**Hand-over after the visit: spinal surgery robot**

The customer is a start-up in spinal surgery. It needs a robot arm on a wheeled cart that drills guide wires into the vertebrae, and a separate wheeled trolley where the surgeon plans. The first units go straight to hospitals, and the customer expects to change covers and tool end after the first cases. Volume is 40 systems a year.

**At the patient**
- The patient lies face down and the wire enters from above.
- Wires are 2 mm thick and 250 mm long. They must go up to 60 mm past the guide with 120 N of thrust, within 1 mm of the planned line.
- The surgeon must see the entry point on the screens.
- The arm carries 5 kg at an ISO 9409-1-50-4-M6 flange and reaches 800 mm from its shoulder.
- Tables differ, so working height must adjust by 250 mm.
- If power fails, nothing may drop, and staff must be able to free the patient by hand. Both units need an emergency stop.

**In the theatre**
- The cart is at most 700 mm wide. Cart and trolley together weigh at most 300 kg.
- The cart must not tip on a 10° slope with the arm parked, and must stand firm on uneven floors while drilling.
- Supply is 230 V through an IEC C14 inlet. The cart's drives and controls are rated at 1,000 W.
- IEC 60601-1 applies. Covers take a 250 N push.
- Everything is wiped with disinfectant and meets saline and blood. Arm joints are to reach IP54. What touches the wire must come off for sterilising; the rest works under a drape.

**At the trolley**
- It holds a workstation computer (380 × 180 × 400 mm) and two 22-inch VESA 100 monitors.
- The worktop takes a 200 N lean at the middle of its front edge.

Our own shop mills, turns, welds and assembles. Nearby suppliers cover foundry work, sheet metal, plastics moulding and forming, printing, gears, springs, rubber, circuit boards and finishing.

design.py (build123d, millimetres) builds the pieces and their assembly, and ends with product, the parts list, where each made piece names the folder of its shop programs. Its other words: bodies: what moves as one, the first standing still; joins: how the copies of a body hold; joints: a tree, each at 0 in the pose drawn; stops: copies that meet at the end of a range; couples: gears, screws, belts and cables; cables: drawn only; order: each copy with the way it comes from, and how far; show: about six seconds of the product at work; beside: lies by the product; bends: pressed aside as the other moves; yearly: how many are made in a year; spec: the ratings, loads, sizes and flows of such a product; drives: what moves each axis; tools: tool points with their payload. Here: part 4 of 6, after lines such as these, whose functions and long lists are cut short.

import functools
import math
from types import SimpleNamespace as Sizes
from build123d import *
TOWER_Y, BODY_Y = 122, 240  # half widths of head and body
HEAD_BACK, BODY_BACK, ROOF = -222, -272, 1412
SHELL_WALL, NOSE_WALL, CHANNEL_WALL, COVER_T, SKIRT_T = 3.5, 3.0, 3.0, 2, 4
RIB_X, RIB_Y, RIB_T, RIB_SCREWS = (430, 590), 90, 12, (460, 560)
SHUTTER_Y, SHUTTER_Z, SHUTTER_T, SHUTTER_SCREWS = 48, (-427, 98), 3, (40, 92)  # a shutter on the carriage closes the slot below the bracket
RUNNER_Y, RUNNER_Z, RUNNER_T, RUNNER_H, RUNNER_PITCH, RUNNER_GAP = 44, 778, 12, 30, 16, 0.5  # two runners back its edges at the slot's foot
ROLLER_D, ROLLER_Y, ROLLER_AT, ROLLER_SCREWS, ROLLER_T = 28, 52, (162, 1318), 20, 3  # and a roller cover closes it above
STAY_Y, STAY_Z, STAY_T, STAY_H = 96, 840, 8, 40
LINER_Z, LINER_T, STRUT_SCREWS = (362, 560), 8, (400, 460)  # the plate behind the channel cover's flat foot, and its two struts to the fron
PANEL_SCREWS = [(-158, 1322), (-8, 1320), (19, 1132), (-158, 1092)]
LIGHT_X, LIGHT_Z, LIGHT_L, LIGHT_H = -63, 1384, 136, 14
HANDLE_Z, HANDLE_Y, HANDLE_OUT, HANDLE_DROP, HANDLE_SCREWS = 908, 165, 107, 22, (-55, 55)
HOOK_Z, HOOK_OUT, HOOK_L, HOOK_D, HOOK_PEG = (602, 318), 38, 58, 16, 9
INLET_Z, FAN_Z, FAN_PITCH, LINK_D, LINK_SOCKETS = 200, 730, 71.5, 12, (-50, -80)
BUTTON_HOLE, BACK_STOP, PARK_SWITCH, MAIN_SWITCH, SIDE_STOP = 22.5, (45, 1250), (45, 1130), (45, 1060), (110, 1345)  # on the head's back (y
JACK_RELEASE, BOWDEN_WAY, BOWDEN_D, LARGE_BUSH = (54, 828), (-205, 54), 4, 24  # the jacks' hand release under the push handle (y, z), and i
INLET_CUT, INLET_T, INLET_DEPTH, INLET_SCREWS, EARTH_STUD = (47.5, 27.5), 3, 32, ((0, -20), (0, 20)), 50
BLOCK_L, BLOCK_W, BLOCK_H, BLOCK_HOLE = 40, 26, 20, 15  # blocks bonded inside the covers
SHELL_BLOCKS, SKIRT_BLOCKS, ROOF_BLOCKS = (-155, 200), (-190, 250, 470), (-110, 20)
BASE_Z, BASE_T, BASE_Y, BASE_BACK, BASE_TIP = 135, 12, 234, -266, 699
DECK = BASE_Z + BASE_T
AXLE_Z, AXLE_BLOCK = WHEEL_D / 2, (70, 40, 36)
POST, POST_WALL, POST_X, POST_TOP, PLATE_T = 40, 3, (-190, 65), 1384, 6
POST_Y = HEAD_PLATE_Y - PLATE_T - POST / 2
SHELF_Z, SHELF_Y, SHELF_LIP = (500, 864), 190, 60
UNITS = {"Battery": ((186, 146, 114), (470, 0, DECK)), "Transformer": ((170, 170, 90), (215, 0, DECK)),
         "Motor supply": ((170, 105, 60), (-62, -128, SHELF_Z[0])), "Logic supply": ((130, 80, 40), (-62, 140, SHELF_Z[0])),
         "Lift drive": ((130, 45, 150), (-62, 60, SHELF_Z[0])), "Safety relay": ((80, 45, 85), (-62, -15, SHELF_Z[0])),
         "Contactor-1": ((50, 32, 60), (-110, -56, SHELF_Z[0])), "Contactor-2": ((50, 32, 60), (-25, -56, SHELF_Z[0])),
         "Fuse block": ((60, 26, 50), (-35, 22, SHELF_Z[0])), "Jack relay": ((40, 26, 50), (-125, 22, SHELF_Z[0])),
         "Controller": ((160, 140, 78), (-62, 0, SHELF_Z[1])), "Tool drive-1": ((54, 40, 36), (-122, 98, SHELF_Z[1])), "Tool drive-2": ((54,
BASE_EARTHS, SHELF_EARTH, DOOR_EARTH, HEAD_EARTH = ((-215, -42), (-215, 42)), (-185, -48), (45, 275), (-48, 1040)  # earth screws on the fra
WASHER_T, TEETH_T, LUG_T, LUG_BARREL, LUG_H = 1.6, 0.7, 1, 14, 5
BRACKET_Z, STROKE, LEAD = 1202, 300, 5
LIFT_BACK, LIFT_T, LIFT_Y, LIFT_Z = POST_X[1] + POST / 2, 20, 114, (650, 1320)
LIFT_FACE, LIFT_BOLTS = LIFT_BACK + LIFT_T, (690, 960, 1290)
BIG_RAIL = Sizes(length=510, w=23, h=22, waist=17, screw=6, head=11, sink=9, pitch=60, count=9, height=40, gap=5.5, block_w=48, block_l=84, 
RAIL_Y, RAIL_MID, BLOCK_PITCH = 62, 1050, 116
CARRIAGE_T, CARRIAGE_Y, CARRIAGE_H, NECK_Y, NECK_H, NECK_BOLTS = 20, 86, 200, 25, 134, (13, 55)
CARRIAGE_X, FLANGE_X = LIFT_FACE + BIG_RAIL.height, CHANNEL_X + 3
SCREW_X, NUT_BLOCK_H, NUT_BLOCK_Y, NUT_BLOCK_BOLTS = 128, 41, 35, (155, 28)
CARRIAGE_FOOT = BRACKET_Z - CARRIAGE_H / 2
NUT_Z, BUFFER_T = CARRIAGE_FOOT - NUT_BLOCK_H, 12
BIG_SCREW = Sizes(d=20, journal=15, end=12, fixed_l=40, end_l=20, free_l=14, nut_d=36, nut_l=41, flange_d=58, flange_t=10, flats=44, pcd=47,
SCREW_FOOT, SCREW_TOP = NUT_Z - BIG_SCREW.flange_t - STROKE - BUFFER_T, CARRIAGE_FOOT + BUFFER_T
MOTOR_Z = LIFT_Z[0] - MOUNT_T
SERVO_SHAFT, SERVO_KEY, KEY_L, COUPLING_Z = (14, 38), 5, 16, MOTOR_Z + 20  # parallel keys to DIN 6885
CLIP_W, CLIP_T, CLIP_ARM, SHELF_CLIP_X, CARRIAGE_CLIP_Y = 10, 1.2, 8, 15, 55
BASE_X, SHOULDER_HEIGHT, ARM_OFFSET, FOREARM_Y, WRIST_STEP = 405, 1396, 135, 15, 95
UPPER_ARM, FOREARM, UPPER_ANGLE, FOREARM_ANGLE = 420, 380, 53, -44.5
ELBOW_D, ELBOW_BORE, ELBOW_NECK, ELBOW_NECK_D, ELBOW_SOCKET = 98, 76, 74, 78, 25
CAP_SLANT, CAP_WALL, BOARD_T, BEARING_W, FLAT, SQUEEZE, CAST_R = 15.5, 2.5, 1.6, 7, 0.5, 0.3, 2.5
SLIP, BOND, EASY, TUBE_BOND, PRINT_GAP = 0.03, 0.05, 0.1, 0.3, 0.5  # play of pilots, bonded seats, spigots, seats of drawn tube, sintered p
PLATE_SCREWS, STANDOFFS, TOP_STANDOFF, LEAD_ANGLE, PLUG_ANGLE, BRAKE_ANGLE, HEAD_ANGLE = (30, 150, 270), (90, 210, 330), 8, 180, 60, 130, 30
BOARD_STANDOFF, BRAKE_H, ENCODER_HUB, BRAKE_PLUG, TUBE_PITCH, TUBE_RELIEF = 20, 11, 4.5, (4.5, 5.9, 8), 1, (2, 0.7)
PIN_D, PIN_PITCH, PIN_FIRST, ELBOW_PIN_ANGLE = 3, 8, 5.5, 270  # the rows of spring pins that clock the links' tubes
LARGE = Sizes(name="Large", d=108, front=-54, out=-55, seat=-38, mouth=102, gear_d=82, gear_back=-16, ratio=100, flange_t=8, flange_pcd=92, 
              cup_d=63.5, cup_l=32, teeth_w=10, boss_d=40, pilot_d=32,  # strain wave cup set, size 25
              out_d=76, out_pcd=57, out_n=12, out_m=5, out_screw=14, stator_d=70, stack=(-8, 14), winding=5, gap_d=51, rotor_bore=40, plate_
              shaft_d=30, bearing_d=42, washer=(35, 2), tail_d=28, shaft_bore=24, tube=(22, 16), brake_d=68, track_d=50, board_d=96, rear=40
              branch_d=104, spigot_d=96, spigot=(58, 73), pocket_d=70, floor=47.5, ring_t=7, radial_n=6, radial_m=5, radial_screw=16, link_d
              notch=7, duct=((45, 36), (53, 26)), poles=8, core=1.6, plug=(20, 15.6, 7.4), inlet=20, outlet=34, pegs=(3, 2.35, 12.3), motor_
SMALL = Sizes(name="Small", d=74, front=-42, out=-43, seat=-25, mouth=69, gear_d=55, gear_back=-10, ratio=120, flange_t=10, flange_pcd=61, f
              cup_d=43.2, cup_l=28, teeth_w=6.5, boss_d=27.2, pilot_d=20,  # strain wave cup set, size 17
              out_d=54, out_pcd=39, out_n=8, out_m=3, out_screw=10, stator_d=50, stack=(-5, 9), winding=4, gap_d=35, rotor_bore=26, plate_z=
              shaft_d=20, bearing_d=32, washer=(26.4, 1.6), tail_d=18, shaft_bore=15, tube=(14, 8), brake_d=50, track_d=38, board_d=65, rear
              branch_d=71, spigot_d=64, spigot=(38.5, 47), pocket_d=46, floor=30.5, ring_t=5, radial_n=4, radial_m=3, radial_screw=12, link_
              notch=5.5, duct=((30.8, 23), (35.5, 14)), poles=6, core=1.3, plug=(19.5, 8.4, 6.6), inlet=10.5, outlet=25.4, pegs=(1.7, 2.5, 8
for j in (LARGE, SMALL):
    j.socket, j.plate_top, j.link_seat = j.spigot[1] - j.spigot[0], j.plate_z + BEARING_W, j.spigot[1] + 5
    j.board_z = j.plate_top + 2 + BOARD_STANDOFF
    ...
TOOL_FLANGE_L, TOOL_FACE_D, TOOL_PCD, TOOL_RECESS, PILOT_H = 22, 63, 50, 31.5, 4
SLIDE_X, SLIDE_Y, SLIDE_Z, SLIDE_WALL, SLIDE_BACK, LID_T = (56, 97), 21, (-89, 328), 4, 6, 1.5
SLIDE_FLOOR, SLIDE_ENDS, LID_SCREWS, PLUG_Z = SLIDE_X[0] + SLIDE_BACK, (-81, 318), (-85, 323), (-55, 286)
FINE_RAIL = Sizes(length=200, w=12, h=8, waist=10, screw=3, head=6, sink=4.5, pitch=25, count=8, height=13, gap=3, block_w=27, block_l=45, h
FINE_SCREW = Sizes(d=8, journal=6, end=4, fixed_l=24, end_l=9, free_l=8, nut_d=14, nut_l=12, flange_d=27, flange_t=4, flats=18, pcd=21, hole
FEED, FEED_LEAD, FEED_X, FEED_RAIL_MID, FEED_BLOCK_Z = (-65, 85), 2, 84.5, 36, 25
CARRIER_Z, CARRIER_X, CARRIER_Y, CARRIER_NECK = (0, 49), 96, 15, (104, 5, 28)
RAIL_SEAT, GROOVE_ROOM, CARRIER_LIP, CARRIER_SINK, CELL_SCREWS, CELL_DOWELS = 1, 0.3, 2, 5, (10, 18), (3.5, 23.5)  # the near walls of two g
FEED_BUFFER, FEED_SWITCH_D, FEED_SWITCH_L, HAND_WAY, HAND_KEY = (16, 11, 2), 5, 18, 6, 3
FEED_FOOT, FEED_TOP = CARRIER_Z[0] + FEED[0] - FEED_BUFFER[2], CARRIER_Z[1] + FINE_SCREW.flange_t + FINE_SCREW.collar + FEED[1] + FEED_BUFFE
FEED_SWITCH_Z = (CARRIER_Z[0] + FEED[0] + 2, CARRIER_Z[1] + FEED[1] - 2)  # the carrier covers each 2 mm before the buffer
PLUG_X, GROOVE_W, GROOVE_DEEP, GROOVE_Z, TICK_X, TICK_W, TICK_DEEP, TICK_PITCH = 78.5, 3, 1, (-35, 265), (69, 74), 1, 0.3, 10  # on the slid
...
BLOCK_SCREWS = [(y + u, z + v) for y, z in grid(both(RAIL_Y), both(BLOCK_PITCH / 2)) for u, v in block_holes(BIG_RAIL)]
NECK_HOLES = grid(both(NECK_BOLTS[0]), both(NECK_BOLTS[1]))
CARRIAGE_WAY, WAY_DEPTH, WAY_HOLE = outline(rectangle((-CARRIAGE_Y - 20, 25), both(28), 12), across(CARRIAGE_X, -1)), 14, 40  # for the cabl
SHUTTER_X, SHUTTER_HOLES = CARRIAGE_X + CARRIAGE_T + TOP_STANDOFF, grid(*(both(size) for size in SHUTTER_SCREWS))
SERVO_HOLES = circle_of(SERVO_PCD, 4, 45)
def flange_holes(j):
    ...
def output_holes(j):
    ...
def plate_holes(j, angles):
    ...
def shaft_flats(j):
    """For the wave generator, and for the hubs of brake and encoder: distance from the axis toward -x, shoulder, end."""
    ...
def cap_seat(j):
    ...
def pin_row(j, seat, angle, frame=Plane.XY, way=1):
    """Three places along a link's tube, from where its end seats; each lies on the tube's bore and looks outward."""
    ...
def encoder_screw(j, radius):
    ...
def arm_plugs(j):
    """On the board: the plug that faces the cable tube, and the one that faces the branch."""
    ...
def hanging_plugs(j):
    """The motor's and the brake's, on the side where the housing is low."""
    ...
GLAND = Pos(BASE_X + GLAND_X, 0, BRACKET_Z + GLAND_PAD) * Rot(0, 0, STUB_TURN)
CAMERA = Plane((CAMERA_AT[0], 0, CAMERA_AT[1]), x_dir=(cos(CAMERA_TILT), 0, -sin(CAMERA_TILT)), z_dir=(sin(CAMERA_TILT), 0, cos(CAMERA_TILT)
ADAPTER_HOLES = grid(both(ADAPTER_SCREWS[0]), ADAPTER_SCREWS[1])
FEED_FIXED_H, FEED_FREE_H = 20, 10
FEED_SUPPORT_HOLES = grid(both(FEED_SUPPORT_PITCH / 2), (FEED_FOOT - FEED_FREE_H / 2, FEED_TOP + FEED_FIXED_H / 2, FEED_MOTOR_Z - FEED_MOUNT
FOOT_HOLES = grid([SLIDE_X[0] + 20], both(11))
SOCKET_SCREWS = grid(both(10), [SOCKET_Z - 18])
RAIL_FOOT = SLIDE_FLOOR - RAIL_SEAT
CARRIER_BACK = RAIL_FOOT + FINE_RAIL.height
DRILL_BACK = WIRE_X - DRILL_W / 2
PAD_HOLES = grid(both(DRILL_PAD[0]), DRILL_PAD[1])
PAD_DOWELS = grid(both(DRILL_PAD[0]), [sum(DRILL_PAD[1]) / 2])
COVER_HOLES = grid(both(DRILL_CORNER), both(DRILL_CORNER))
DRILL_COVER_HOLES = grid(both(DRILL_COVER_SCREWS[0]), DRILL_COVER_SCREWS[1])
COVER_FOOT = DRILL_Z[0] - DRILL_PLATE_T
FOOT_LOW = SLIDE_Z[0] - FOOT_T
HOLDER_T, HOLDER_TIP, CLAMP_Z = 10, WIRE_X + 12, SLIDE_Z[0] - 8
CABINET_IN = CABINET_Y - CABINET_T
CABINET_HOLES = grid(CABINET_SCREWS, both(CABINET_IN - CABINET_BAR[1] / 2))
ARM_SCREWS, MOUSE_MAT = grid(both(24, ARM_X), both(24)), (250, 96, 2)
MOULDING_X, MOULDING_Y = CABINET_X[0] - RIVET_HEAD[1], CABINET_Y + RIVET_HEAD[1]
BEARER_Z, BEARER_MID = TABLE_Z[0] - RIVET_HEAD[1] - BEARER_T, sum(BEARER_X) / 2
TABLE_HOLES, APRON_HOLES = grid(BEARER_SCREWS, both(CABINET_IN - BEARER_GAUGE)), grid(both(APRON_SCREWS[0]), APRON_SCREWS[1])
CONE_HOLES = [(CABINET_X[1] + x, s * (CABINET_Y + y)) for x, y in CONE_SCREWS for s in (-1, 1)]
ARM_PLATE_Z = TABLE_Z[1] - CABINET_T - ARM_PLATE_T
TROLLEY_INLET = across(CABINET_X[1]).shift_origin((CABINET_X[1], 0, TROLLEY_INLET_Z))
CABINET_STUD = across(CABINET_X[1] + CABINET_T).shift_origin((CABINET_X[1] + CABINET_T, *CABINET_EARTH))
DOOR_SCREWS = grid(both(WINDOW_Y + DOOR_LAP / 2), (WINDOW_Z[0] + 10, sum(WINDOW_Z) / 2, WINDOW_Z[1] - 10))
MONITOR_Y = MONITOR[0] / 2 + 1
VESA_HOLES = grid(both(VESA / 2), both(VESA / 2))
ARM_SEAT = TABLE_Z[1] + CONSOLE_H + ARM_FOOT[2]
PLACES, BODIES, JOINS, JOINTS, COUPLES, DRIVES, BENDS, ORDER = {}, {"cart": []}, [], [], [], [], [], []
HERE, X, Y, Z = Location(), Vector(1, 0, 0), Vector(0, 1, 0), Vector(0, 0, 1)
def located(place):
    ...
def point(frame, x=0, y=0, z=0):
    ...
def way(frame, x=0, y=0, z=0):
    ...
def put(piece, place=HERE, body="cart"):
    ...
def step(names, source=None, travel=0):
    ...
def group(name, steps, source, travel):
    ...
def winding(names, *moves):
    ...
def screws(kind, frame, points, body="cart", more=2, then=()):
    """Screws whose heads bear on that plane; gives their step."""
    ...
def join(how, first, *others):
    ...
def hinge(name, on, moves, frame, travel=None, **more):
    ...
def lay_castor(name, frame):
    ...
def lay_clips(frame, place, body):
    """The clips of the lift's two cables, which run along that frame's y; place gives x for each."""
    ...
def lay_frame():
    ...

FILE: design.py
def lay_lift():
    plate, steps, back = put("Lift plate"), [], across(LIFT_BACK, -1)
    rails = [across(LIFT_FACE).location * Pos(y, RAIL_MID, 0) for y in both(RAIL_Y)]
    steps += [step(plate), step([put("Lift rail", r) for r in rails], X, 10)]
    steps += [screws("Screw M6x25", r * Pos(0, 0, BIG_RAIL.h - BIG_RAIL.sink), rail_holes(BIG_RAIL)) for r in rails]
    steps += [step([put("Lift rail block", r * Pos(0, z - RAIL_MID, 0), "carriage") for r in rails], Z, 210) for z in both(BLOCK_PITCH / 2, BRACKET_Z)]
    axis = Pos(SCREW_X, 0, 0)
    screw, ball_nut = put("Lift ball screw", axis * Pos(0, 0, SCREW_FOOT), "lift screw"), put("Lift ball nut", axis * level(NUT_Z, -1).location, "carriage")
    fixed = [put("Lift fixed bearing", at := axis * Pos(0, 0, SCREW_FOOT - FIXED_H)), put("Lift fixed bearing ring", at, "lift screw")]
    free = [put("Lift free bearing", at := axis * Pos(0, 0, SCREW_TOP)), put("Lift free bearing ring", at, "lift screw")]
    buffers = [put("Buffer", axis * Pos(0, 0, z)) for z in (SCREW_FOOT, CARRIAGE_FOOT)]
    clutch = put("Lift coupling", axis * Pos(0, 0, COUPLING_Z), "lift screw")
    keys = [put(f"Key {width}x{KEY_L}", axis * Pos(0, 0, z) * seat.location, "lift screw") for width, z, seat in ((SERVO_KEY, MOTOR_Z, SERVO_KEY_SEAT), (BIG_SCREW.key, SCREW_FOOT, screw_key(BIG_SCREW)))]
    grubs = [screws("Set screw M5x10", axis * across(d / 2 + 10).location * Pos(0, COUPLING_Z, 0), [p], "lift screw") for d, p in zip((SERVO_SHAFT[0], BIG_SCREW.end), coupling_screws(42))]
    steps += group("lift screw", [step([screw, ball_nut]), step(put("Nut block", Pos(0, 0, NUT_Z), "carriage"), Z, 80), screws("Screw M6x20", axis * level(NUT_Z - BIG_SCREW.flange_t, -1).location, nut_holes(BIG_SCREW), "carriage"),
                                  step(buffers[0], -Z, 80), step(buffers[1], Z, 40), step(fixed, -Z, 70), step(free, Z, 20), step(keys[1], -X, 40), step(clutch, -Z, 25), grubs[1]], X, 30)
    steps.append(screws("Screw M6x30", back, SUPPORT_HOLES))
    motor = [put("Lift motor", at := axis * Pos(0, 0, MOTOR_Z)), put("Lift motor shaft", at, "lift screw")]
    steps += group("lift motor", [step(put("Lift motor mount", Pos(0, 0, MOTOR_Z))), step(motor, -Z, 45), screws("Screw M5x20", axis * level(MOTOR_Z - 8, -1).location, SERVO_HOLES), step(keys[0], -X, 10)], -Z, 60)
    steps += [screws("Screw M8x30", level(MOTOR_Z, -1), MOUNT_HOLES), grubs[0], step([put("Limit switch", across(LIFT_FACE).location * Pos(*p)) for p in SWITCH_AT], -X, 25)]
    steps.append(step([put("Panel nut", back.location * Pos(-y, z, 0)) for y, z in SWITCH_AT], -X, 20))
    way_floor = Plane((CARRIAGE_X + WAY_DEPTH, CARRIAGE_CLIP_Y, BRACKET_Z), x_dir=Z, z_dir=-X).location
    steps += [*group("carriage", [step(put("Carriage", Pos(0, 0, BRACKET_Z), "carriage")), *lay_clips(way_floor, lambda run: run.z, "carriage")], X, 10), screws("Screw M6x20", across(CARRIAGE_X + CARRIAGE_T - 7).location * Pos(0, BRACKET_Z, 0), BLOCK_SCREWS, "carriage")]
    steps.append(screws("Screw M8x60", level(NUT_Z, -1), grid([NUT_BLOCK_BOLTS[0]], both(NUT_BLOCK_BOLTS[1])), "carriage"))
    steps += [step([put("Shutter runner", Pos(0, y, 0)) for y in both(RUNNER_Y)], X, 10), screws("Screw M4x35", back, grid(both(RUNNER_Y), RUNNER_SCREWS))]
    spacers, shutter = (across(x).location * Pos(0, BRACKET_Z, 0) for x in (CARRIAGE_X + CARRIAGE_T, SHUTTER_X + SHUTTER_T))
    steps += [step([put(f"Standoff M3x{TOP_STANDOFF}", spacers * Pos(*p), "carriage") for p in SHUTTER_HOLES], X, 10), step(put("Shutter", Pos(0, 0, BRACKET_Z), "carriage"), X, 20)]
    steps += [screws("Button screw M3x8", shutter, SHUTTER_HOLES[0::2], "carriage"), step([put("Roller case"), put("Roller band", body="carriage")], Z, 20), screws("Screw M4x12", level(LIFT_Z[1] + ROLLER_T), ROLLER_HOLES)]
    steps.append(screws("Button screw M3x10", shutter * Pos(0, 0, ROLLER_T), SHUTTER_HOLES[1::2], "carriage"))
    steps += [step(put("Bracket", Pos(BASE_X, 0, BRACKET_Z), "carriage"), X, 10), screws("Screw M8x40", across(CARRIAGE_X + 17, -1).location * Pos(0, BRACKET_Z, 0), NECK_HOLES, "carriage")]
    steps.append(step(put("Hose gland", GLAND, "carriage"), Z, 15))
    ORDER.extend(group("lift", steps, X, 60))
    ORDER.extend(screws("Screw M8x20", across(LIFT_BACK - POST_WALL, -1), grid([y], LIFT_BOLTS), more=POST, then=(Y * y, X * -400)) for y in both(POST_Y))
    join("press", screw, fixed[1], free[1])  # the fixed bearing is clamped by its own lock nut on the screw's end
    join("glue", buffers[0], fixed[0])
    join("glue", buffers[1], free[0])
    JOINTS.append({"name": "lift", "type": "slide", "on": "cart", "moves": "carriage", "at": [CARRIAGE_X, 0, BRACKET_Z], "axis": [0, 0, 1], "range": [-STROKE, 0]})
    hinge("lift screw", "cart", "lift screw", axis * Pos(0, 0, SCREW_FOOT))
    COUPLES.append({"follows": "lift screw", "drive": "lift", "ratio": -360 / LEAD, "between": [screw, ball_nut], "unit": True})
    DRIVES.append({"joint": "lift", "by": motor, "rated": 1430, "peak": 4300, "speed": 25, "brake": True})  # 1.27 N m on a 5 mm lead


def lay_unit(name, source, size=None, at=None, frame=HERE, body="cart"):
    size, at = UNITS.get(name, (size, at))
    moves = (Z * (110 if at[2] == DECK else 3), source * 420)
    return [winding([put(name.partition("-")[0], frame * Pos(*at), body)], *moves), screws("Screw M6x12" if at[2] == DECK else "Screw M6x10", frame * level(at[2] + 3).location, unit_screws(size, at), body, size[2] + 20, moves[1:])]


def lay_lug(frame, body="cart", moves=()):
    names = [put(name, frame * Pos(0, 0, z), body) for name, z in (("Toothed lock washer", 0), ("Earth lug", TEETH_T))]
    return [winding([name], *moves) if moves else step(name, way(frame, z=1), 12) for name in names]


def lay_stud(face, thickness, body="cart"):
    """A sheet's earth stud, on a spot masked from the coat."""
    stud = face * Pos(0, 0, -thickness) * Rot(0, 180, 90)
    return [screws("Button screw M6x12", face, [(0, 0)], body), *lay_lug(stud, body), step(put("Earth stud nut", stud * Pos(0, 0, TEETH_T + LUG_T), body), way(stud, z=1), 12)]


def lay_inlet(face, thickness, body="cart"):
    """The mains inlet in a sheet, with that sheet's earth stud and link sockets."""
    out, inside = Vector(way(face, z=1)), face * Pos(0, 0, -thickness) * Rot(0, 180, 0)
    return [*lay_stud(face * Pos(EARTH_STUD, 0, 0), thickness, body), step(put("Mains inlet", face, body), out, 40), screws("Sunk screw M3x10", face * Pos(0, 0, INLET_T), INLET_SCREWS, body),
            winding([put("Lock nut", inside * Pos(*p), body) for p in INLET_SCREWS], out * -40, Z * -150), step([put("Link socket", face * Pos(u, 0, 0), body) for u in LINK_SOCKETS], out, 20),
            winding([put("Panel nut", inside * Pos(-u, 0, 0), body) for u in LINK_SOCKETS], out * -40, Z * -150)]


def lay_button(name, face, thickness, body="cart", then=()):
    """A 22 mm control in a wall, and its nut."""
    out = Vector(way(face, z=1))
    return [step(put(name, face, body), out, 60), winding([put("Stop button nut", located(face) * Pos(0, 0, -thickness - 4), body)], out * -45, *then)]


def lay_rear():
    cover, face = put("Rear cover"), across(BODY_BACK, -1).location
    blocks = [put("Shell block", Pos(x - BLOCK_HOLE, y, DECK) * Rot(0, 0, -90)) for x, y in REAR_BLOCKS]
    nuts = [put("Clinch nut", across(BODY_BACK + COVER_T).location * Pos(*p)) for p in HATCH_NUTS]
    inserts = [put("Insert M8", across(BODY_BACK).location * Pos(y, HANDLE_Z, 0)) for y in HANDLE_SCREWS]
    for at in BASE_EARTHS:
        ORDER.extend([*lay_lug(Pos(*at, DECK)), screws("Screw M6x12", level(DECK + TEETH_T + LUG_T), [at], more=30, then=[X * -100])])
    ORDER.extend([*lay_lug(Pos(*SHELF_EARTH, SHELF_Z[1]), moves=(Z * 78, X * -150)), screws("Screw M6x8", level(SHELF_Z[1] + TEETH_T + LUG_T), [SHELF_EARTH], more=70, then=[X * -100])])
    release = lay_button("Jack release", face * Pos(-JACK_RELEASE[0], JACK_RELEASE[1], 0), COVER_T)
    ORDER.extend(group("rear cover", [step(cover), *lay_inlet(CART_INLET.location, COVER_T), *release, step(blocks + nuts, X, 10)], -X, 100))
    ORDER.extend([screws("Screw M6x30", level(BASE_Z, -1), REAR_BLOCKS), *group("handle", [step(handle := put("Push handle", Pos(BODY_BACK, 0, HANDLE_Z))), step(inserts, X, 16)], -X, 40)])
    ORDER.append(screws("Screw M8x20", across(SHELF_BACK + PLATE_T), grid(HANDLE_SCREWS, [HANDLE_Z]), more=130, then=[Y * 400]))
    join("press", handle, *inserts)  # these and the hooks' inserts are knurled and melted in
    join("glue", cover, *blocks)
    join("press", cover, *nuts)
    for name, source in (("Transformer", Y), ("Safety relay", Y), ("Fuse block", Y), ("Jack relay", Y), ("Lift drive", Y), ("Logic supply", Y), ("Contactor-1", -Y), ("Contactor-2", -Y), ("Motor supply", -Y),
                         ("Controller", -Y), ("Tool drive-1", Y), ("Tool drive-2", Y)):
        ORDER.extend(lay_unit(name, source))
    outside = face * Pos(0, 0, COVER_T)
    hooks = [put("Cord hook", outside * Pos(0, z, 0) * Rot(0, 0, a)) for z, a in zip(HOOK_Z, (90, -90))]
    inserts = [put("Insert M5", across(BODY_BACK - COVER_T).location * Pos(0, z, 0)) for z in HOOK_Z]
    JOINS.extend([*pair, "press"] for pair in zip(hooks, inserts))
    door = [step(hooks), step(inserts, X, 12), step(put("Rear door"), X, 10), screws("Screw M5x12", across(BODY_BACK), grid([0], HOOK_Z)), step(put("Fan", across(BODY_BACK).location * Pos(0, FAN_Z, 0)), X, 10), screws("Button screw M4x12", outside, FAN_SCREWS)]
    ORDER.extend([*group("door", door + lay_stud(DOOR_STUD.location, COVER_T), -X, 40), screws("Button screw M4x8", outside, HATCH_SCREWS)])


def lay_covers():
    cover = put("Channel cover")
    stays = [put("Channel stay", Pos(0, y, 0)) for y in both(STAY_Y)]
    liner, struts, sill = put("Channel liner", LINER), [put("Channel strut", Pos(0, y, 0)) for y in both(POST_Y)], put("Sill edge")
    join("glue", cover, *stays, liner, sill)
    join("glue", liner, *struts)
    channel = [step(cover), step(sill, X, 15), step(stays, -X, 10), step(liner, -X, 10), step(struts, -X, 10)]
    ORDER.extend([{"group": "channel", "steps": channel}, {"put": ["@channel"], "path": [[0, 0, -76], [500, 0, 0]]}, screws("Screw M4x35", across(LIFT_BACK, -1), grid(both(STAY_Y), [STAY_Z]), more=80, then=[Y * 400])])
    ORDER.append(screws("Screw M6x20", across(LIFT_BACK - POST_WALL, -1), grid(both(POST_Y), STRUT_SCREWS), more=POST, then=[Y * 500]))
    size, at = UNITS["Battery"]  # it is changed by taking off the nose
    ORDER.extend([step(put("Battery", Pos(*at)), X, 400), screws("Screw M6x12", level(DECK + 3), unit_screws(size, at), more=size[2] + 20, then=[X * 400])])
    cover, blocks = put("Head cover"), [put("Shell block", Pos(x, -BLOCK_HOLE, POST_TOP + PLATE_T)) for x in ROOF_BLOCKS]
    join("glue", cover, *blocks, edge := put("Safety edge", NOTCH))
    ORDER.extend([*group("head cover", [step(cover), *lay_stud(HEAD_STUD.location, COVER_T), step(blocks, -Z, 10), step(edge, NOTCH.z_dir, 10)], Z, 450), screws("Screw M6x20", level(POST_TOP, -1), grid(ROOF_BLOCKS, [0]))])
    for name, (y, z) in (("Main switch", MAIN_SWITCH), ("Park switch", PARK_SWITCH), ("Stop button", BACK_STOP)):
        ORDER.extend(lay_button(name, across(HEAD_BACK, -1).location * Pos(-y, z, 0), COVER_T, then=[X * 60, Z * (1200 - z), Y * 300]))
    for name, s in (("Right", -1), ("Left", 1)):
        buttons = lay_button("Stop button", side(TOWER_Y, 1).location * Pos(-SIDE_STOP[0], SIDE_STOP[1], 0), SHELL_WALL) if s > 0 else []
        shell, turn = put(name + " shell"), Rot(0, 0, 90 + 90 * s)
        blocks = [put("Shell block", Pos(x, s * (BODY_Y - SHELL_WALL), DECK) * turn) for x in SHELL_BLOCKS]
        light = put("Light strip", Plane((LIGHT_X, s * TOWER_Y, LIGHT_Z), x_dir=X, z_dir=s * Y))
        join("glue", shell, *blocks, light)
        ORDER.extend(group(name + " shell", [step(shell), step(blocks, -s * Y, 10), step(light, s * Y, 10), *buttons], s * Y, 200))
        ORDER.extend([step(put("Head panel", Pos(0, s * (TOWER_Y + COVER_T / 2), 0)), s * Y, 10), screws("Button screw M5x12", side(s * (TOWER_Y + COVER_T), s), [(-s * x, z) for x, z in PANEL_SCREWS])])
    nose, pad, ribs = put("Nose"), put("Nose pad", NOSE_TOP), [put("Nose rib", Pos(0, y, 0)) for y in both(RIB_Y)]
    join("glue", nose, pad, *ribs)
    ORDER.extend([*group("nose", [step(nose), step(ribs, -Z, 20), step(pad, Z, 10)], X, 420), screws("Screw M6x30", level(BASE_Z, -1), SHELL_SCREWS + grid(RIB_SCREWS, both(RIB_Y)))])
    for name, s in (("Right", -1), ("Left", 1)):
        skirt, arch = put(name + " skirt"), put("Wheel arch", side(s * (SKIRT_Y + SKIRT_T), s).location * Pos(0, AXLE_Z, 0))
        blocks = [put("Skirt block", Pos(x, s * SKIRT_Y, BASE_Z - BLOCK_H) * Rot(0, 0, 90 + 90 * s)) for x in SKIRT_BLOCKS]
        join("glue", skirt, arch, *blocks)
        ORDER.extend(group(name + " skirt", [step(skirt), step(blocks, -s * Y, 10), step(arch, s * Y, 10)], s * Y, 280))
    under = level(BASE_Z - BLOCK_H, -1)
    ORDER.extend([step([put("Washer", under.location * Pos(*p)) for p in SKIRT_SCREWS], -Z, 5), screws("Screw M6x30", under.offset(WASHER_T), SKIRT_SCREWS)])


# The housings' frames, from the base out
UPPER, FORE = Vector(cos(UPPER_ANGLE), 0, sin(UPPER_ANGLE)), Vector(cos(FOREARM_ANGLE), 0, sin(FOREARM_ANGLE))
J1 = Plane((BASE_X, 0, SHOULDER_HEIGHT), x_dir=Y, z_dir=Z)
J2 = Plane(J1.origin + Y * ARM_OFFSET, x_dir=UPPER, z_dir=Y)
J3 = Plane(J2.origin + UPPER * UPPER_ARM, x_dir=-UPPER, z_dir=Y)
ELBOW = Plane(J3.origin + Y * (FOREARM_Y - ARM_OFFSET), x_dir=FORE, z_dir=Y)
J4 = Plane(ELBOW.origin + FORE * FOREARM, x_dir=-FORE, z_dir=-Y)
J5 = Plane(J4.origin + Y * WRIST_STEP, x_dir=-Y, z_dir=-X)
J6 = Plane(J5.origin + X * WRIST_STEP, x_dir=-X, z_dir=Z)
TOOL = Pos(J6.origin + Z * (SMALL.out - TOOL_FLANGE_L))
CAPS = []


def lay_joint(name, j, plane, clock, on, moves, carried, travel, ratings):
    """One joint, built on the bench. carried: its housing turns with the link that it moves."""
    h, o = plane.location, Plane(plane.origin, x_dir=clock, z_dir=plane.z_dir).location
    case, output, fast, size = *((moves, on) if carried else (on, moves)), name + " rotor", j.name + " "
    rear, front, last = way(h, z=1), way(h, z=-1), moves == "tool"
    shell, iron = put(size + "housing", h, case), put(size + "stator", h, case)
    coils = [put(size + "winding", h * Pos(0, 0, z), case) for z in (j.stack[0] - j.winding, j.stack[1])]
    gear = [put(size + "circular spline", h, case), put(size + "flexspline", o, output), put(size + "wave generator", h, fast)]
    axle, magnets, seal = put(size + "rotor shaft", h, fast), put(size + "rotor", h, fast), put(size + "lip seal", h, case)
    flange, tube = put("Tool flange" if last else size + "output ring", o, output), put(size + "cable tube", o, output)
    plate, washer = put(size + "bearing plate", h, case), put(size + "wave washer", h * Pos(0, 0, j.washer_z), output)
    bearings = [[put(size + "bearing outer ring", h * Pos(0, 0, z), body), put(size + "bearing inner ring", h * Pos(0, 0, z), fast)] for z, body in ((j.nose_z, output), (j.plate_z, case))]
    stop = [put(size + "brake", h, case), put(size + "brake disc", h, fast)]
    tracks = [put(size + "motor encoder", h, fast), put(size + "output encoder", o, output)]
    plugs = [put(size + "arm plug", h * place, case) for place in arm_plugs(j)] + [put(plug, h * place, case) for plug, place in zip((size + "motor plug", "Brake plug"), hanging_plugs(j))]
    card, head = put(size + "drive board", h * Pos(0, 0, j.board_z), case), put("Encoder head", h * Rot(0, 0, HEAD_ANGLE) * Pos(j.track_d / 2 + 1.5, 0, j.board_z), case)
    steps = [step(shell), step([iron, *coils], front, 70)]
    steps += group(name + " runner", [step(axle), step(magnets, rear, 60), step(plate, rear, 40), step(bearings[1], rear, 40)], rear, 120)
    steps += [step(stop, rear, 40), screws("Screw M3x16", h * Pos(0, 0, j.plate_top + 2), plate_holes(j, PLATE_SCREWS), case), step(gear[2], front, 50), step(bearings[0], front, 30)]
    steps += group(name + " gear", [step(gear[:2]), step(washer, rear, 35)], front, 50)
    steps += [screws(f"Gear screw M{j.flange_m}x{j.flange_screw}", h * level(j.race_z, -1).location, flange_holes(j), case), step(seal, front, 10), step(flange, front, 15)]
    steps.append(screws("Gear screw M3x20" if last else f"Gear screw M{j.out_m}x{j.out_screw}", o * level(j.out - (15 if last else j.ring_t), -1).location, output_holes(j), output))
    steps += [step(tracks[0], rear, 20), screws("Set screw M3x8", h * encoder_screw(j, shaft_flats(j)[1][0] + 8).location, [(0, 0)], fast, 6), *group(name + " tube", [step(tube), step(tracks[1], rear, 10)], rear, 130)]
    steps.append(step([put(f"Standoff M3x{BOARD_STANDOFF}", h * Pos(*p, j.plate_top + 2), case) for p in plate_holes(j, STANDOFFS)], rear, 35))
    steps += group(name + " board", [step(card), step([head, *plugs[2:]], front, 5), step(plugs[:2], rear, 5)], rear, 30)
    steps.append(step([put(f"Standoff M3x{TOP_STANDOFF}", h * Pos(*p, j.board_z + BOARD_T), case) for p in plate_holes(j, STANDOFFS)], rear, 15))
    CAPS.extend([step(put(size + "cap", h, case), rear, 45), screws("Screw M3x8", h * Pos(0, 0, cap_seat(j) + 3), plate_holes(j, STANDOFFS), case, 22)])
    join("glue", iron, shell)
    join("glue", axle, magnets, gear[2])  # retaining compound; the flats carry the torque to gear and brake
    join("glue", tube, tracks[1])
    join("press", axle, bearings[0][1], bearings[1][1])
    join("press", seal, shell)
    join("solder", card, head, *plugs)
    hinge(name, on, moves, h * Pos(0, 0, j.out), travel)
    hinge(fast, case, fast, h)
    COUPLES.append({"follows": fast, "drive": name, "ratio": j.ratio if carried else -j.ratio, "between": [gear[2], gear[1]], "unit": True})
    DRIVES.append({"joint": name, "by": [iron, magnets], "rated": ratings[0], "peak": ratings[1], "speed": ratings[2], "brake": True})
    return steps


def radial_screws(j, frame, d, z, body):
    return [screws(f"Sunk screw M{j.radial_m}x{j.radial_screw}", place, [(0, 0)], body) for place in radial(j, d - 0.6, z, frame)]


def ring_screws(j, plane, clock, body):
    return radial_screws(j, Plane(plane.origin, x_dir=clock, z_dir=plane.z_dir), j.d, j.out - j.ring_t - j.socket / 2, body)


def branch_of(plane):
    return Plane(plane.origin, x_dir=plane.z_dir, z_dir=plane.x_dir)


def collar_screws(j, plane, body):
    return radial_screws(j, branch_of(plane), j.collar_d, sum(j.spigot) / 2, body)


def lay_pins(j, row, body, socket):
    """They are driven in while the glue is wet."""
    names = [put(f"Spring pin {PIN_D}x{j.pin_l}", place, body) for place in row]
    join("press", socket, *names)
    return step(names, way(row[0], z=1), j.pin_l + 12)


def lay_arm():
    big = (105, 157, 140)  # the motor's 1.5 N m through 100 to 1 at 70%; the peak is the reducer's. Drill and cameras at full reach ask 98 of the shoulder
    little = (35, 54, 180)  # the motor's 0.42 N m through 120 to 1 at 70%; the peak is the reducer's. 150 N of thrust asks 27 of wrist 1, and the trip at 200 N 49 at most
    # These are the joints' own ranges. With the hose on, the controller keeps the base within 90 to the near side and 50 to the far, short of the gland, the shoulder within 90 each way and the elbow within 60.
    # The tool's leads reach in every pose of the wrist; it keeps wrists 1 and 2 within 90 each way, so that they don't wind round it
    round_trip = (-360, 360)
    past_slide = (-98, 120)  # the bare joint turns 360 each way, but drill and slide meet the wrist just beyond this
    bent = UPPER_ANGLE - FOREARM_ANGLE
    ORDER.extend(group("base joint", lay_joint("base", LARGE, J1, X, "carriage", "shoulder", True, round_trip, big), Z, 25) + ring_screws(LARGE, J1, X, "carriage"))
    ORDER.extend(group("shoulder joint", lay_joint("shoulder", LARGE, J2, Z, "shoulder", "upper arm", True, round_trip, big), Y, 25) + ring_screws(LARGE, J2, Z, "shoulder"))
    along, body = branch_of(J2), "upper arm"
    tube, collars = put("Upper arm tube", along.offset(LARGE.link_seat), body), [put("Shoulder collar", along, body), put("Elbow collar", branch_of(J3), body)]
    sleeves = [put("Arm sleeve", along.offset(UPPER_ARM / 2).location * Rot(0, 0, a), body) for a in (0, 180)]
    join("glue", tube, *collars, *sleeves)
    link = [step(tube), step(collars[0], -UPPER, 35), step(collars[1], UPPER, 35), step(sleeves[0], along.y_dir, 60), step(sleeves[1], -along.y_dir, 60)]
    link += [lay_pins(LARGE, pin_row(LARGE, LARGE.link_seat, LARGE.pin_angle, branch_of(plane)), body, name) for plane, name in zip((J2, J3), collars)]
    ORDER.extend(group("upper link", link, UPPER, 25) + collar_screws(LARGE, J2, body))
    ORDER.extend(group("elbow joint", lay_joint("elbow", LARGE, J3, FORE, body, "forearm", False, (-160 - bent, 160 - bent), big), UPPER, 25) + collar_screws(LARGE, J3, body))
    along, body = branch_of(ELBOW), "forearm"
    elbow, tube, cuff = put("Elbow", ELBOW, body), put("Forearm tube", along.offset(ELBOW_NECK - ELBOW_SOCKET), body), put("Wrist collar", branch_of(J4), body)
    clamp = put("Hose clamp", CLAMP, body)
    join("glue", tube, elbow, cuff, clamp)
    pins = [lay_pins(SMALL, pin_row(SMALL, ELBOW_NECK - ELBOW_SOCKET, ELBOW_PIN_ANGLE, along), body, elbow), lay_pins(SMALL, pin_row(SMALL, SMALL.link_seat, SMALL.pin_angle, branch_of(J4)), body, cuff)]
    ORDER.extend(group("lower link", [step(elbow), step(tube, FORE, 30), step(clamp, FORE, 60), step(cuff, FORE, 35), *pins], -Y, 25) + ring_screws(LARGE, J3, FORE, body))
    ORDER.extend(group("wrist 1 joint", lay_joint("wrist 1", SMALL, J4, X, body, "wrist 1", False, round_trip, little), FORE, 15) + collar_screws(SMALL, J4, body))
    ORDER.extend(group("wrist 2 joint", lay_joint("wrist 2", SMALL, J5, Z, "wrist 1", "wrist 2", False, round_trip, little), Y, 15) + ring_screws(SMALL, J4, X, "wrist 1"))
    ORDER.extend(group("wrist 3 joint", lay_joint("wrist 3", SMALL, J6, Y, "wrist 2", "tool", False, past_slide, little), X, 15) + ring_screws(SMALL, J5, Z, "wrist 2"))
    ORDER.extend(CAPS)


CLAMP = Plane(J4.origin - FORE * (SMALL.spigot[0] + SMALL.collar_l + 18), x_dir=Y.cross(FORE), z_dir=FORE)

def lay_tool():
    def on(piece, place=HERE, body="tool"):
        return put(piece, TOOL * located(place), body)

    def screwed(kind, place, points, body="tool"):
        return screws(kind, TOOL * located(place), points, body)

    slide, track, axis, back = on("Slide body"), across(RAIL_FOOT).location, Pos(FEED_X, 0, 0), across(SLIDE_X[0] + 0.14, -1)
    steps = [step(slide), step(on("Feed rail", track * Pos(0, FEED_RAIL_MID, 0)), X, 40), screwed("Screw M3x8", track * Pos(0, FEED_RAIL_MID, FINE_RAIL.h - FINE_RAIL.sink), rail_holes(FINE_RAIL))]
    steps.append({"put": [on("Feed rail block", track * Pos(0, FEED_BLOCK_Z, 0), "drill")], "path": [[0, 0, 140], [45, 0, 0]]})
    screw, ball_nut = on("Feed ball screw", axis * level(FEED_TOP, -1).location, "feed screw"), on("Feed ball nut", axis * Pos(0, 0, CARRIER_Z[1]), "drill")
    fixed = [on("Feed fixed bearing", at := axis * Pos(0, 0, FEED_TOP)), on("Feed fixed bearing ring", at, "feed screw")]
    free = [on("Feed free bearing", at := axis * Pos(0, 0, FEED_FOOT - FEED_FREE_H)), on("Feed free bearing ring", at, "feed screw")]
    buffers = [on("Feed buffer", axis * Pos(0, 0, z)) for z in (FEED_FOOT, FEED_TOP - FEED_BUFFER[2])]
    clutch = on("Feed coupling", axis * Pos(0, 0, FEED_TOP + FINE_SCREW.fixed_l + 1), "feed screw")
    grubs = [screwed("Set screw M3x4", axis * across(6).location * Pos(0, FEED_TOP + FINE_SCREW.fixed_l + 1, 0), [p], "feed screw") for p in coupling_screws(18)]
    motor = [on("Feed motor", at := axis * Pos(0, 0, FEED_MOTOR_Z)), on("Feed motor shaft", at, "feed screw")]
    carrier, cell_seat = on("Carrier", body="drill"), across(CARRIER_NECK[0]).location
    cell_pins = [on("Small dowel", cell_seat * Pos(0, CELL_DOWELS[0], -DOWEL_L / 2), "drill"), on("Small diamond pin", cell_seat * Pos(0, CELL_DOWELS[1], 0) * Rot(0, 0, 90), "drill")]
    drive = [step([screw, ball_nut]), *group("carrier", [step(carrier), step(cell_pins, X, 10)], -Z, 130), screwed("Screw M3x10", axis * Pos(0, 0, CARRIER_Z[1] + FINE_SCREW.flange_t), nut_holes(FINE_SCREW), "drill"), step(buffers[0], -Z, 15), step(buffers[1], Z, 40),
             step(fixed, Z, 40), step(free, -Z, 12), step(clutch, Z, 12), grubs[0]]
    drive += group("feed motor", [step(on("Feed motor mount", Pos(0, 0, FEED_MOTOR_Z))), step(motor, Z, 25), screwed("Screw M3x12", axis * level(FEED_MOTOR_Z - FEED_MOUNT_T, -1).location, grid([0], both(9)))], Z, 15)
    steps += group("feed drive", drive + grubs[1:], X, 45)
    steps += [screwed("Sunk screw M3x12", back, FEED_SUPPORT_HOLES), screwed("Screw M3x20", across(CARRIER_X - CARRIER_SINK).location * Pos(0, FEED_BLOCK_Z, 0), block_holes(FINE_RAIL), "drill")]
    lid, lips = on("Slide lid"), on("Slot seal")
    steps += [*group("lid", [step(lid), step(lips, X, 5)], X, 18), screwed("Button screw M3x8", across(SLIDE_X[1] + LID_T), grid(both(13), LID_SCREWS))]
    for name, y, travel in (("Feed switch", CARRIER_Y + 1, 10), ("Switch nut", SLIDE_Y, FEED_SWITCH_L)):
        steps.append(step([on(name, side(y, 1).location * Pos(-FEED_X, z, 0)) for z in FEED_SWITCH_Z], Y, travel))
    plugs = [on("Hole plug", side(-SLIDE_Y).location * Pos(PLUG_X, z, 0)) for z in PLUG_Z]
    bush, stopper = on("Small cable bush", across(SLIDE_X[0], -1).location * Pos(0, SOCKET_Z + 6, 0)), on("Hand way plug", axis * Pos(0, 0, SLIDE_Z[1]))
    steps += [step(plugs, -Y, 8), step(stopper, Z, 8), step(bush, -X, 10), step(on("Lead gland", Pos(OUTLET_X, 0, SLIDE_Z[1])), Z, 12), step(on("Socket plate"), -X, 10), screwed("Screw M3x8", across(SLIDE_X[0] - COVER_T, -1), SOCKET_SCREWS)]
    steps += [step([on("Tool plug", Pos(SOCKET_X, y, SOCKET_Z)) for y in both(SOCKET_Y)], -Z, 15), step([on("Tool plug nut", Pos(SOCKET_X, y, SOCKET_Z)) for y in both(SOCKET_Y)], Z, 12)]
    wire = Pos(WIRE_X, 0, 0)
    spindle, chuck, jaws = (on(name, wire, "spindle") for name in ("Spindle", "Chuck", "Chuck jaws"))
    gear = [on("Drill motor", at := wire * Pos(0, 0, DRILL_WEB[1]), "drill"), on("Drill motor shaft", at, "spindle")]
    bearing = [on("Spindle bearing outer ring", at := wire * Pos(0, 0, SPINDLE_BEARING_Z), "drill"), on("Spindle bearing inner ring", at, "spindle")]
    body, plug = on("Drill body", wire, "drill"), on("Drill motor plug", wire * Pos(0, 0, DRILL_WEB[1] + DRILL_MOTOR_L), "drill")
    drill = [step(body), step([*gear, plug], Z, 115), screwed("Screw M3x10", wire * level(DRILL_WEB[0], -1).location, circle_of(DRILL_PCD, 4, 45), "drill")]
    drill += group("spindle", [step(spindle), step(bearing, Z, 30)], -Z, 30)
    drill.append(step(on("Set screw M4x4", wire * side(7 - FLAT, 1).location * Pos(0, SET_SCREW_Z, 0), "spindle"), Y, 22))
    for turn in (wire, wire * Rot(0, 0, 180)):
        drill += [step(on("Drill cover", turn, "drill"), way(turn, y=-1), 5), screwed("Screw M2x6", turn * side(-DRILL_W / 2 - DRILL_COVER_T).location, DRILL_COVER_HOLES, "drill")]
    cover, seal = on("Bearing cover", wire, "drill"), on("Spindle seal", wire * Pos(0, 0, COVER_FOOT + SEAL_WALL), "drill")
    drill += [*group("bearing cover", [step(cover), step(seal, Z, 12)], -Z, 25), screwed("Sunk screw M3x10", wire * level(COVER_FOOT + 0.14, -1).location, COVER_HOLES, "drill")]
    pad_pins = [on(name, across(x, -1).location * Pos(*p, 0), "drill") for name, x, p in zip(("Small dowel", "Small diamond pin"), (DRILL_BACK + DOWEL_L / 2, DRILL_BACK), PAD_DOWELS)]
    drill += [step(pad_pins, -X, 10), step([on("Load cell", body="drill"), on("Load cell plug", body="drill")], -X, 10), screwed("Screw M4x16", across(DRILL_BACK - 10, -1), PAD_HOLES, "drill")]
    steps += group("drill", drill, X, 20)
    steps.append(neck := screwed("Screw M4x20", across(CARRIER_NECK[0] + 10), grid([0], CELL_SCREWS), "drill"))
    BENDS.extend(["Slot seal-1", name] for name in (carrier, *cell_pins, *neck["put"]))
    steps.append(step([chuck, jaws], -Z, 15))
    steps.append(step(on("Set screw M4x4", wire * side(SHANK_D / 2 - 1 + 4, 1).location * Pos(0, CHUCK_SCREW_Z, 0), "spindle"), Y, 10))
    foot = on("Slide foot")
    dowels = [[on("Small dowel", Pos(FOOT_DOWELS[1], 0, FOOT_LOW)), on("Small diamond pin", Pos(FOOT_DOWELS[0], 0, SLIDE_Z[0]))],
              [on("Small dowel", Pos(HOLDER_DOWELS[1], 0, SLIDE_Z[0] - DOWEL_L)), on("Small diamond pin", level(FOOT_LOW, -1).location * Pos(HOLDER_DOWELS[0], 0, 0))]]
    steps += [*group("foot", [step(foot), step(dowels[0], Z, 16), step(dowels[1], -Z, 16)], -Z, 10), screwed("Screw M4x12", level(FOOT_LOW + 4, -1), FOOT_HOLES)]
    ORDER.extend([step(pin := on("Diamond pin", level(0, -1).location * Pos(TOOL_PCD / 2, 0, 0)), -Z, 10), step(on("Tool adapter"), -Z, 10), screwed("Screw M6x25", level(-ADAPTER_T, -1), circle_of(TOOL_PCD, 4, 45))])
    ORDER.extend([*group("slide", steps, X, 40), screwed("Screw M4x16", across(SLIDE_X[0] - ADAPTER_LEG, -1), ADAPTER_HOLES)])
    ORDER.append(step(on("Drape knob", side(-ADAPTER_Y).location * Pos(*DRAPE_KNOB, 0)), -Y, 15))
    eyes = [step(on("Camera plate", CAMERA)), step([on("Camera", CAMERA.location * Pos(0, y, 0)) for y in both(CAMERA_Y)], -CAMERA.z_dir, 10), screwed("Screw M3x10", CAMERA, grid(CAMERA_SCREWS, both(CAMERA_Y)))]
    ORDER.extend([*group("cameras", eyes, -CAMERA.z_dir, 20), screwed("Screw M4x12", CAMERA.location * level(-CAMERA_T, -1).location, grid(CAMERA_SEAT, [0]))])
    needle = on("Guide wire", wire, "spindle")
    holder = [step(on("Sleeve holder")), step(on("Guide tube", wire), Z, 140), step(on("Short thumb screw", across(WIRE_X + (GUIDE_D - SLIP) / 2 + 10).location * Pos(0, CLAMP_Z, 0)), X, 12)]
    ORDER.extend([*group("sleeve holder", holder, -Z, 20), step(on("Thumb screw", level(FOOT_LOW - HOLDER_T, -1).location * Pos(KNOB_X[0], 0, 0)), -Z, 20), step(on("Thumb screw", Pos(KNOB_X[1], 0, SLIDE_Z[0])), Z, 20), step(needle, -Z, 245)])
    join("press", screw, fixed[1], free[1])  # the fixed bearing is clamped by its own lock nut on the screw's end
    join("press", slide, bush, stopper, *plugs)
    join("press", carrier, *cell_pins)
    join("press", body, *pad_pins)
    join("press", cover, seal)
    join("press", spindle, bearing[1])
    join("press", pin, "Tool flange-1")
    join("clamp", jaws, needle)  # the chuck is closed and opened by hand; its sleeve is drawn as one with its body
    join("press", foot, *dowels[0], *dowels[1])
    join("glue", lid, lips)
    join("glue", buffers[0], free[0])
    join("glue", buffers[1], fixed[0])
    JOINTS.append({"name": "feed", "type": "slide", "on": "tool", "moves": "drill", "at": point(TOOL, CARRIER_BACK, 0, FEED_BLOCK_Z), "axis": [0, 0, 1], "range": list(FEED)})
    hinge("feed screw", "tool", "feed screw", TOOL * axis)
    hinge("spindle", "drill", "spindle", TOOL * wire * Pos(0, 0, SPINDLE_BEARING_Z))
    COUPLES.append({"follows": "feed screw", "drive": "feed", "ratio": -360 / FEED_LEAD, "between": [screw, ball_nut], "unit": True})
    DRIVES.append({"joint": "feed", "by": motor, "rated": 150, "peak": 400, "speed": 50, "brake": True})  # 0.06 N m on a 2 mm lead; the load cell trips it at 200 N and its drive is set to 220, inside the wrist's peak
    DRIVES.append({"joint": "spindle", "by": gear, "rated": 1, "peak": 2, "speed": 5400})


TROLLEY = Pos(*TROLLEY_AT, 0) * Rot(0, 0, TROLLEY_TURN)
COMPUTER_AT = TROLLEY * Rot(0, 0, 180)  # its plugs face the door


def lay_monitors():
    """The arm's step, and the monitors' steps. Each monitor swings, folds and pans away from the other, and tilts; friction holds each setting."""
    foot, fitting = put("Arm foot", TROLLEY * Pos(ARM_X, 0, ARM_SEAT), "trolley"), []
    parts = [foot]
    for hand, s in (("right", -1), ("left", 1)):
        post, elbow, pan = (TROLLEY * Pos(x, s * y, ARM_SEAT + sum(ARM_RISES[:k])) for k, (x, y) in enumerate(((ARM_X, ARM_POST_Y), (ARM_X, ARM_ELBOW_Y), (PAN_X, MONITOR_Y))))
        heading, tilt = math.degrees(math.atan2(MONITOR_Y - ARM_ELBOW_Y, PAN_X - ARM_X)), TROLLEY * Pos(TILT_AT[0], s * MONITOR_Y, TILT_AT[1]) * Rot(0, 0, 180)
        body, before, away = "cart", foot, sorted((0, -45 * s))
        for joint, piece, place, axis, travel in (("swing", "Lower arm link", post * Rot(0, 0, 90 * s), post, away), ("elbow", "Upper arm link", elbow * Rot(0, 0, heading * s), elbow, away),
                                                  ("pan", "Pan knuckle", pan * Rot(0, 0, 180), pan, away), ("tilt", "Tilt plate", tilt, tilt * Rot(90, 0, 0), (-10, 15))):
            name = f"{hand} monitor {joint}"
            parts.append(put(piece, place, name))
            hinge(name, body, name, axis, travel, holds_by=[before, parts[-1]])
            body, before = name, parts[-1]
        face = TROLLEY * across(MONITOR_AT[0], -1).location * Pos(-s * MONITOR_Y, MONITOR_AT[1], 0)
        fitting += [step([put("Monitor", face, body), put("Screen", face, body)], way(face, z=1), 10), screws("Screw M4x10", face * level(-VESA_PLATE[1], -1).location, VESA_HOLES, body)]
    return step(parts, Z, 10), fitting


def lay_trolley():
    def on(piece, place=HERE):
        return put(piece, TROLLEY * located(place), "trolley")

    def screwed(kind, place, points, then=()):
        return screws(kind, TROLLEY * located(place), points, "trolley", then=then)

    def riveted(piece, face, points, source, travel):
        """A moulding takes its rivet nuts on the bench."""
        name, rivets = on(piece), [on("Rivet nut", face.location * Pos(*p)) for p in points]
        join("crimp", name, *rivets)
        return group(piece.lower(), [step(name), step(rivets, way(TROLLEY * face.location, z=1), RIVET_L + 2)], source, travel)

    back, left = Vector(way(TROLLEY, x=1)), Vector(way(TROLLEY, y=1))
    steps = [step(on("Trolley base"), Z, 10)]
    for hand, s in (("right", -1), ("left", 1)):
        corner = Pos(CABINET_X[1], s * CABINET_Y, 0) * Rot(0, 0, 45 * s - 45)
        cone, inserts = on("Corner cone", corner), [on("Insert M5", corner * Pos(*p, 0) * level(DECK, -1).location) for p in CONE_SCREWS]
        join("press", cone, *inserts)
        steps += group(hand + " cone", [step(cone), step(inserts, -Z, 12)], Z, 30)
    steps.append(screwed("Screw M5x20", level(BASE_Z, -1), [(x, -y) for x, y in CONE_HOLES]))
    for end, (x, y) in zip(("front", "rear"), TROLLEY_CASTORS):
        steps += [lay_castor(f"trolley {end} {hand} castor", TROLLEY * Pos(x, s * y, 0) * Rot(0, 0, 180)) for hand, s in (("right", -1), ("left", 1))]
    for at in TROLLEY_EARTHS:
        steps += [*lay_lug(TROLLEY * Pos(*at, DECK), "trolley"), screwed("Screw M6x12", level(DECK + TEETH_T + LUG_T), [at])]
    steps += lay_unit("Computer", Z, *COMPUTER, COMPUTER_AT, "trolley")
    top, front, rear, sides = on("Cabinet top"), on("Cabinet front"), on("Cabinet back"), [on("Cabinet side", Pos(0, y, 0)) for y in both(CABINET_Y - CABINET_T / 2)]
    flanges = [on("Cabinet flange", Pos(0, y, DECK)) for y in both(CABINET_IN - CABINET_BAR[1] / 2)]
    join("weld", top, front, *sides)  # TIG, ground flush
    join("weld", front, *sides)
    join("weld", rear, top, *sides)
    plate, bearers = on("Arm plate", Pos(0, 0, ARM_PLATE_Z)), [on("Worktop bearer", Pos(BEARER_MID, s * CABINET_IN, BEARER_Z) * Rot(0, 0, 90 + 90 * s)) for s in (-1, 1)]
    join("weld", plate, top, *sides)
    join("press", bush := on("Large cable bush", level(ARM_PLATE_Z, -1).location * Pos(ARM_X, 0, 0)), top, plate)
    cabinet = [step(top), step(plate, -Z, 5), step(bearers[0], -left, 30), step(bearers[1], left, 30), step(sides[0], -left, 10), step(sides[1], left, 10), step(front, -back, 10), step(rear, back, 10)]
    cabinet += [step(flanges, -Z, 12), step(bush, -Z, 8), *lay_inlet(TROLLEY * TROLLEY_INLET.location, CABINET_T, "trolley")]
    cabinet += [winding([on("Fan", across(CABINET_X[1] - CABINET_T, -1).location * Pos(0, FAN_Z, 0))], back * -60, Z * -650), screwed("Button screw M4x12", across(CABINET_X[1]), FAN_SCREWS)]
    nuts = [on("Clinch nut", across(CABINET_X[1] - CABINET_T, -1).location * Pos(*p)) for p in DOOR_SCREWS]
    join("press", rear, *nuts)
    cabinet += [winding(nuts, back * -60, Z * -650), *riveted("Worktop", level(TABLE_Z[0], -1), TABLE_HOLES, Z, 50), screwed("Button screw M6x20", level(BEARER_Z, -1), TABLE_HOLES)]
    for k, (name, s) in enumerate((("Right", -1), ("Left", 1))):
        points = [(s * x, z) for x, z in SWEEP_SCREWS]
        join("weld", sides[k], bearers[k], flanges[k])
        cabinet += [*riveted(name + " sweep", side(s * MOULDING_Y, -s), points, s * left, 10), screwed("Screw M6x16", side(s * CABINET_IN, -s), points, [left * -60 * s, Z * -700])]
    cabinet += [*riveted("Apron", across(MOULDING_X), APRON_HOLES, -back, 180), screwed("Screw M6x16", across(CABINET_X[0] + CABINET_T), APRON_HOLES, [Z * -250])]
    console, drive, (arm, monitors) = on("Console"), on("Disc drive"), lay_monitors()
    stop = lay_button("Stop button", TROLLEY * side(CABINET_Y, 1).location * Pos(-TROLLEY_STOP[0], TROLLEY_STOP[1], 0), 4, "trolley", [Z * -80])
    cabinet += [*group("console", [step(console), step(drive, -left, 130), *stop], Z, 10), arm, screwed("Screw M6x90", level(ARM_PLATE_Z, -1), ARM_SCREWS)]
    steps += [*group("cabinet", cabinet, Z, 420), screwed("Screw M6x20", level(BASE_Z, -1), CABINET_HOLES)]
    steps += [*group("cabinet door", [step(on("Cabinet door")), *lay_stud(TROLLEY * CABINET_STUD.location, CABINET_T, "trolley")], back, 30), screwed("Button screw M4x8", across(CABINET_X[1] + CABINET_T), DOOR_SCREWS), *monitors]
    join("glue", console, drive)  # mounting tape on the ledges
    tray = TABLE_Z[1] - TRAY_DEPTH
    keyboard, mat, mouse = on("Keyboard", Pos(-250, 50, tray)), on("Mouse mat", Pos(-222, -150, tray)), on("Mouse", Pos(-230, -150, tray + MOUSE_MAT[2]))
    join("rests", "Worktop-1", keyboard, mat)
    join("rests", mat, mouse)
    ORDER.extend([*steps, step([keyboard, mat], Z, 30), step(mouse, Z, 30)])


for lay in (lay_frame, lay_lift, lay_rear, lay_arm, lay_tool, lay_covers, lay_trolley):
    lay()
BODIES["cart"] += BODIES.pop("trolley")


# ---- What each piece is
def made(name, material, finish, folder=None, **more):
    return {name: {"folder": folder or name.lower().replace(" ", "_"), "material": material, "finish": finish, **more}}


def bought(what, material, grams, parts, **more):
    """A unit as sold; parts gives each of its pieces with its finish, and with its share of the mass."""
    return {name: {"bought": what, "material": material, "finish": finish, "grams": round(grams * share, 1), **(rest[0] if rest else {}), **more} for name, (finish, share, *rest) in parts.items()}


def single(name, what, material, finish, grams, **more):
    return bought(what, material, grams, {name: (finish, 1)}, **more)


def threads(plane, points, d, depth, male=False, pitch=None):
    return [{"male": male, "d": d, "pitch": pitch or PITCH[d], "from": point(plane, *p), "to": point(plane, *p, -depth)} for p in points]


WHITE, GREY, DARK, GREEN, SILVER = "#ececee paint", "#66707a paint", "#55585c paint", "#8fd85a paint", "#c4c6ca paint"
ALLOY, CAST, SHEET, STEEL, STAINLESS = "aluminium 6061-T6", "aluminium A356", "aluminium 5052-H32", "mild steel S235", "stainless steel 304"
BRIGHT, FRAME, MOULDED, SATIN, CENTRE = "aluminium", "dark grey paint", "#66707a plastic", "#a9acb0 paint", [(0, 0)]


def neck_thread(j, length, male=False):
    """The cable tube's thread, from the pilot's face."""
    return threads(level(j.pilot_z - male * TUBE_RELIEF[0]), CENTRE, j.neck_d, length - male * TUBE_RELIEF[0], male, TUBE_PITCH)


def joint_pieces(j, gear, gear_grams, motor, motor_grams, brake_name, brake_grams, ball, arm_plug_name, motor_plug_name):
    size, neck = j.name + " ", j.pilot_z - j.out + j.ring_t
    return {
        **made(size + "housing", CAST, DARK), **made(size + "output ring", ALLOY, BRIGHT, threads=neck_thread(j, neck)), **made(size + "cable tube", ALLOY, BRIGHT, threads=neck_thread(j, neck, True)),
        **made(size + "rotor shaft", "steel C45", "blackened steel"), **made(size + "bearing plate", ALLOY, BRIGHT), **made(size + "cap", "PA12", GREEN), **made(size + "drive board", "FR4", "green"),
        **bought(gear, "alloy steel", gear_grams, {size + "circular spline": ("grey steel", 0.48), size + "wave generator": ("bright steel", 0.13),
                                                   size + "flexspline": ("bright steel", 0.39, {"threads": threads(level(j.out, -1), output_holes(j), j.out_m, j.cup_z - j.out)})}),
        **bought(motor, "laminated silicon steel", motor_grams, {size + "stator": ("steel", 0.5), size + "winding": ("copper", 0.13, {"material": "copper, potted"}), size + "rotor": ("nickel", 0.24, {"material": "steel ring with neodymium magnets"})}),
        **bought(brake_name, "steel", brake_grams, {size + "brake": ("zinc steel", 0.8), size + "brake disc": ("dark grey plastic", 0.2)}),
        **bought(ball, "bearing steel", 0.6 * j.bearing_d, {size + "bearing outer ring": ("bright steel", 0.6), size + "bearing inner ring": ("bright steel", 0.4)}),
        **single(size + "lip seal", f"shaft seal {j.out_d} x {j.mouth} x 3", "rubber NBR", "black rubber", j.mouth / 10),
        **single(size + "wave washer", f"wave washer for a {j.bearing_d} mm bearing seat, {j.washer[1]} high at work and {2 * j.washer[1]} free", "spring steel", "blackened steel", j.bearing_d / 50, flexible=True),
        **single(size + "arm plug", arm_plug_name, "PA6", "black plastic", j.poles / 2), **single(size + "motor plug", motor_plug_name, "PA6", "black plastic", j.poles / 3),
        **single(f"Spring pin {PIN_D}x{j.pin_l}", f"slotted spring pin ISO 8752 {PIN_D} x {j.pin_l}", "spring steel", "blackened steel", j.pin_l / 28),
        **single(size + "motor encoder", f"magnetic encoder ring {j.track_d} on a set-screw hub, bore {j.tail_d}, incremental", "aluminium", "black", j.track_d / 2,
                 threads=threads(encoder_screw(j, j.track_d / 2), CENTRE, 3, (j.track_d - j.tail_d) / 2)),
        **single(size + "output encoder", f"magnetic encoder ring {j.track_d - 10}, bore {j.tube[0] - 1}, absolute 19 bit", "steel", "black", j.track_d / 5)}


def guide_pieces(name, g, s, rail_name, rail_grams, block_grams, screw_name, screw_grams, lead, length, pitch, back, hole, depth, heights):
    size = name + " "
    pieces = {**bought(rail_name, "bearing steel", 1, {size + "rail": ("ground steel", rail_grams), size + "rail block": ("ground steel", block_grams, {"threads": threads(level(g.height), block_holes(g), g.screw, g.deep + 0.5)})}),
              **bought(screw_name, "bearing steel", screw_grams, {size + "ball screw": ("bright steel", 0.76, {"threads": threads(level(length), CENTRE, s.d, length, True, lead)}),
                                                                  size + "ball nut": ("grey steel", 0.24, {"threads": threads(level(s.flange_t), CENTRE, s.d, s.flange_t + s.nut_l, False, lead)})})}
    for end, height, kind in zip(("fixed", "free"), heights, ("paired angular bearings and lock nut", "ball bearing")):
        pieces |= bought(f"bearing block for a {s.journal} mm screw end, {kind}", "steel", 0.013 * height * pitch**2 / 2, {
            f"{size}{end} bearing": ("blackened steel", 0.89, {"threads": threads(across(-back, -1), grid(both(pitch / 2), [height / 2]), hole, depth)}), f"{size}{end} bearing ring": ("bright steel", 0.11)})
    return pieces


PIECES = {
    **made("Base plate", STEEL, FRAME), **made("Axle block", STEEL, FRAME), **made("Rear post", STEEL, FRAME), **made("Front post", STEEL, FRAME), **made("Lower shelf", STEEL, FRAME),
    **made("Chassis beam", STEEL, FRAME), **made("Upper shelf", STEEL, FRAME), **made("Top plate", STEEL, FRAME), **made("Head plate", STEEL, FRAME),
    **made("Right shell", "ABS V0", WHITE), **made("Left shell", "ABS V0", WHITE), **made("Nose", "ABS V0", WHITE), **made("Channel cover", "ABS V0", WHITE), **made("Nose pad", "rubber EPDM", "#6b7075 rubber"),
    **made("Nose rib", "ABS", "white plastic"), **made("Channel stay", "ABS", "white plastic"), **made("Channel liner", "ABS V0", "white plastic"), **made("Channel strut", "ABS", "white plastic"),
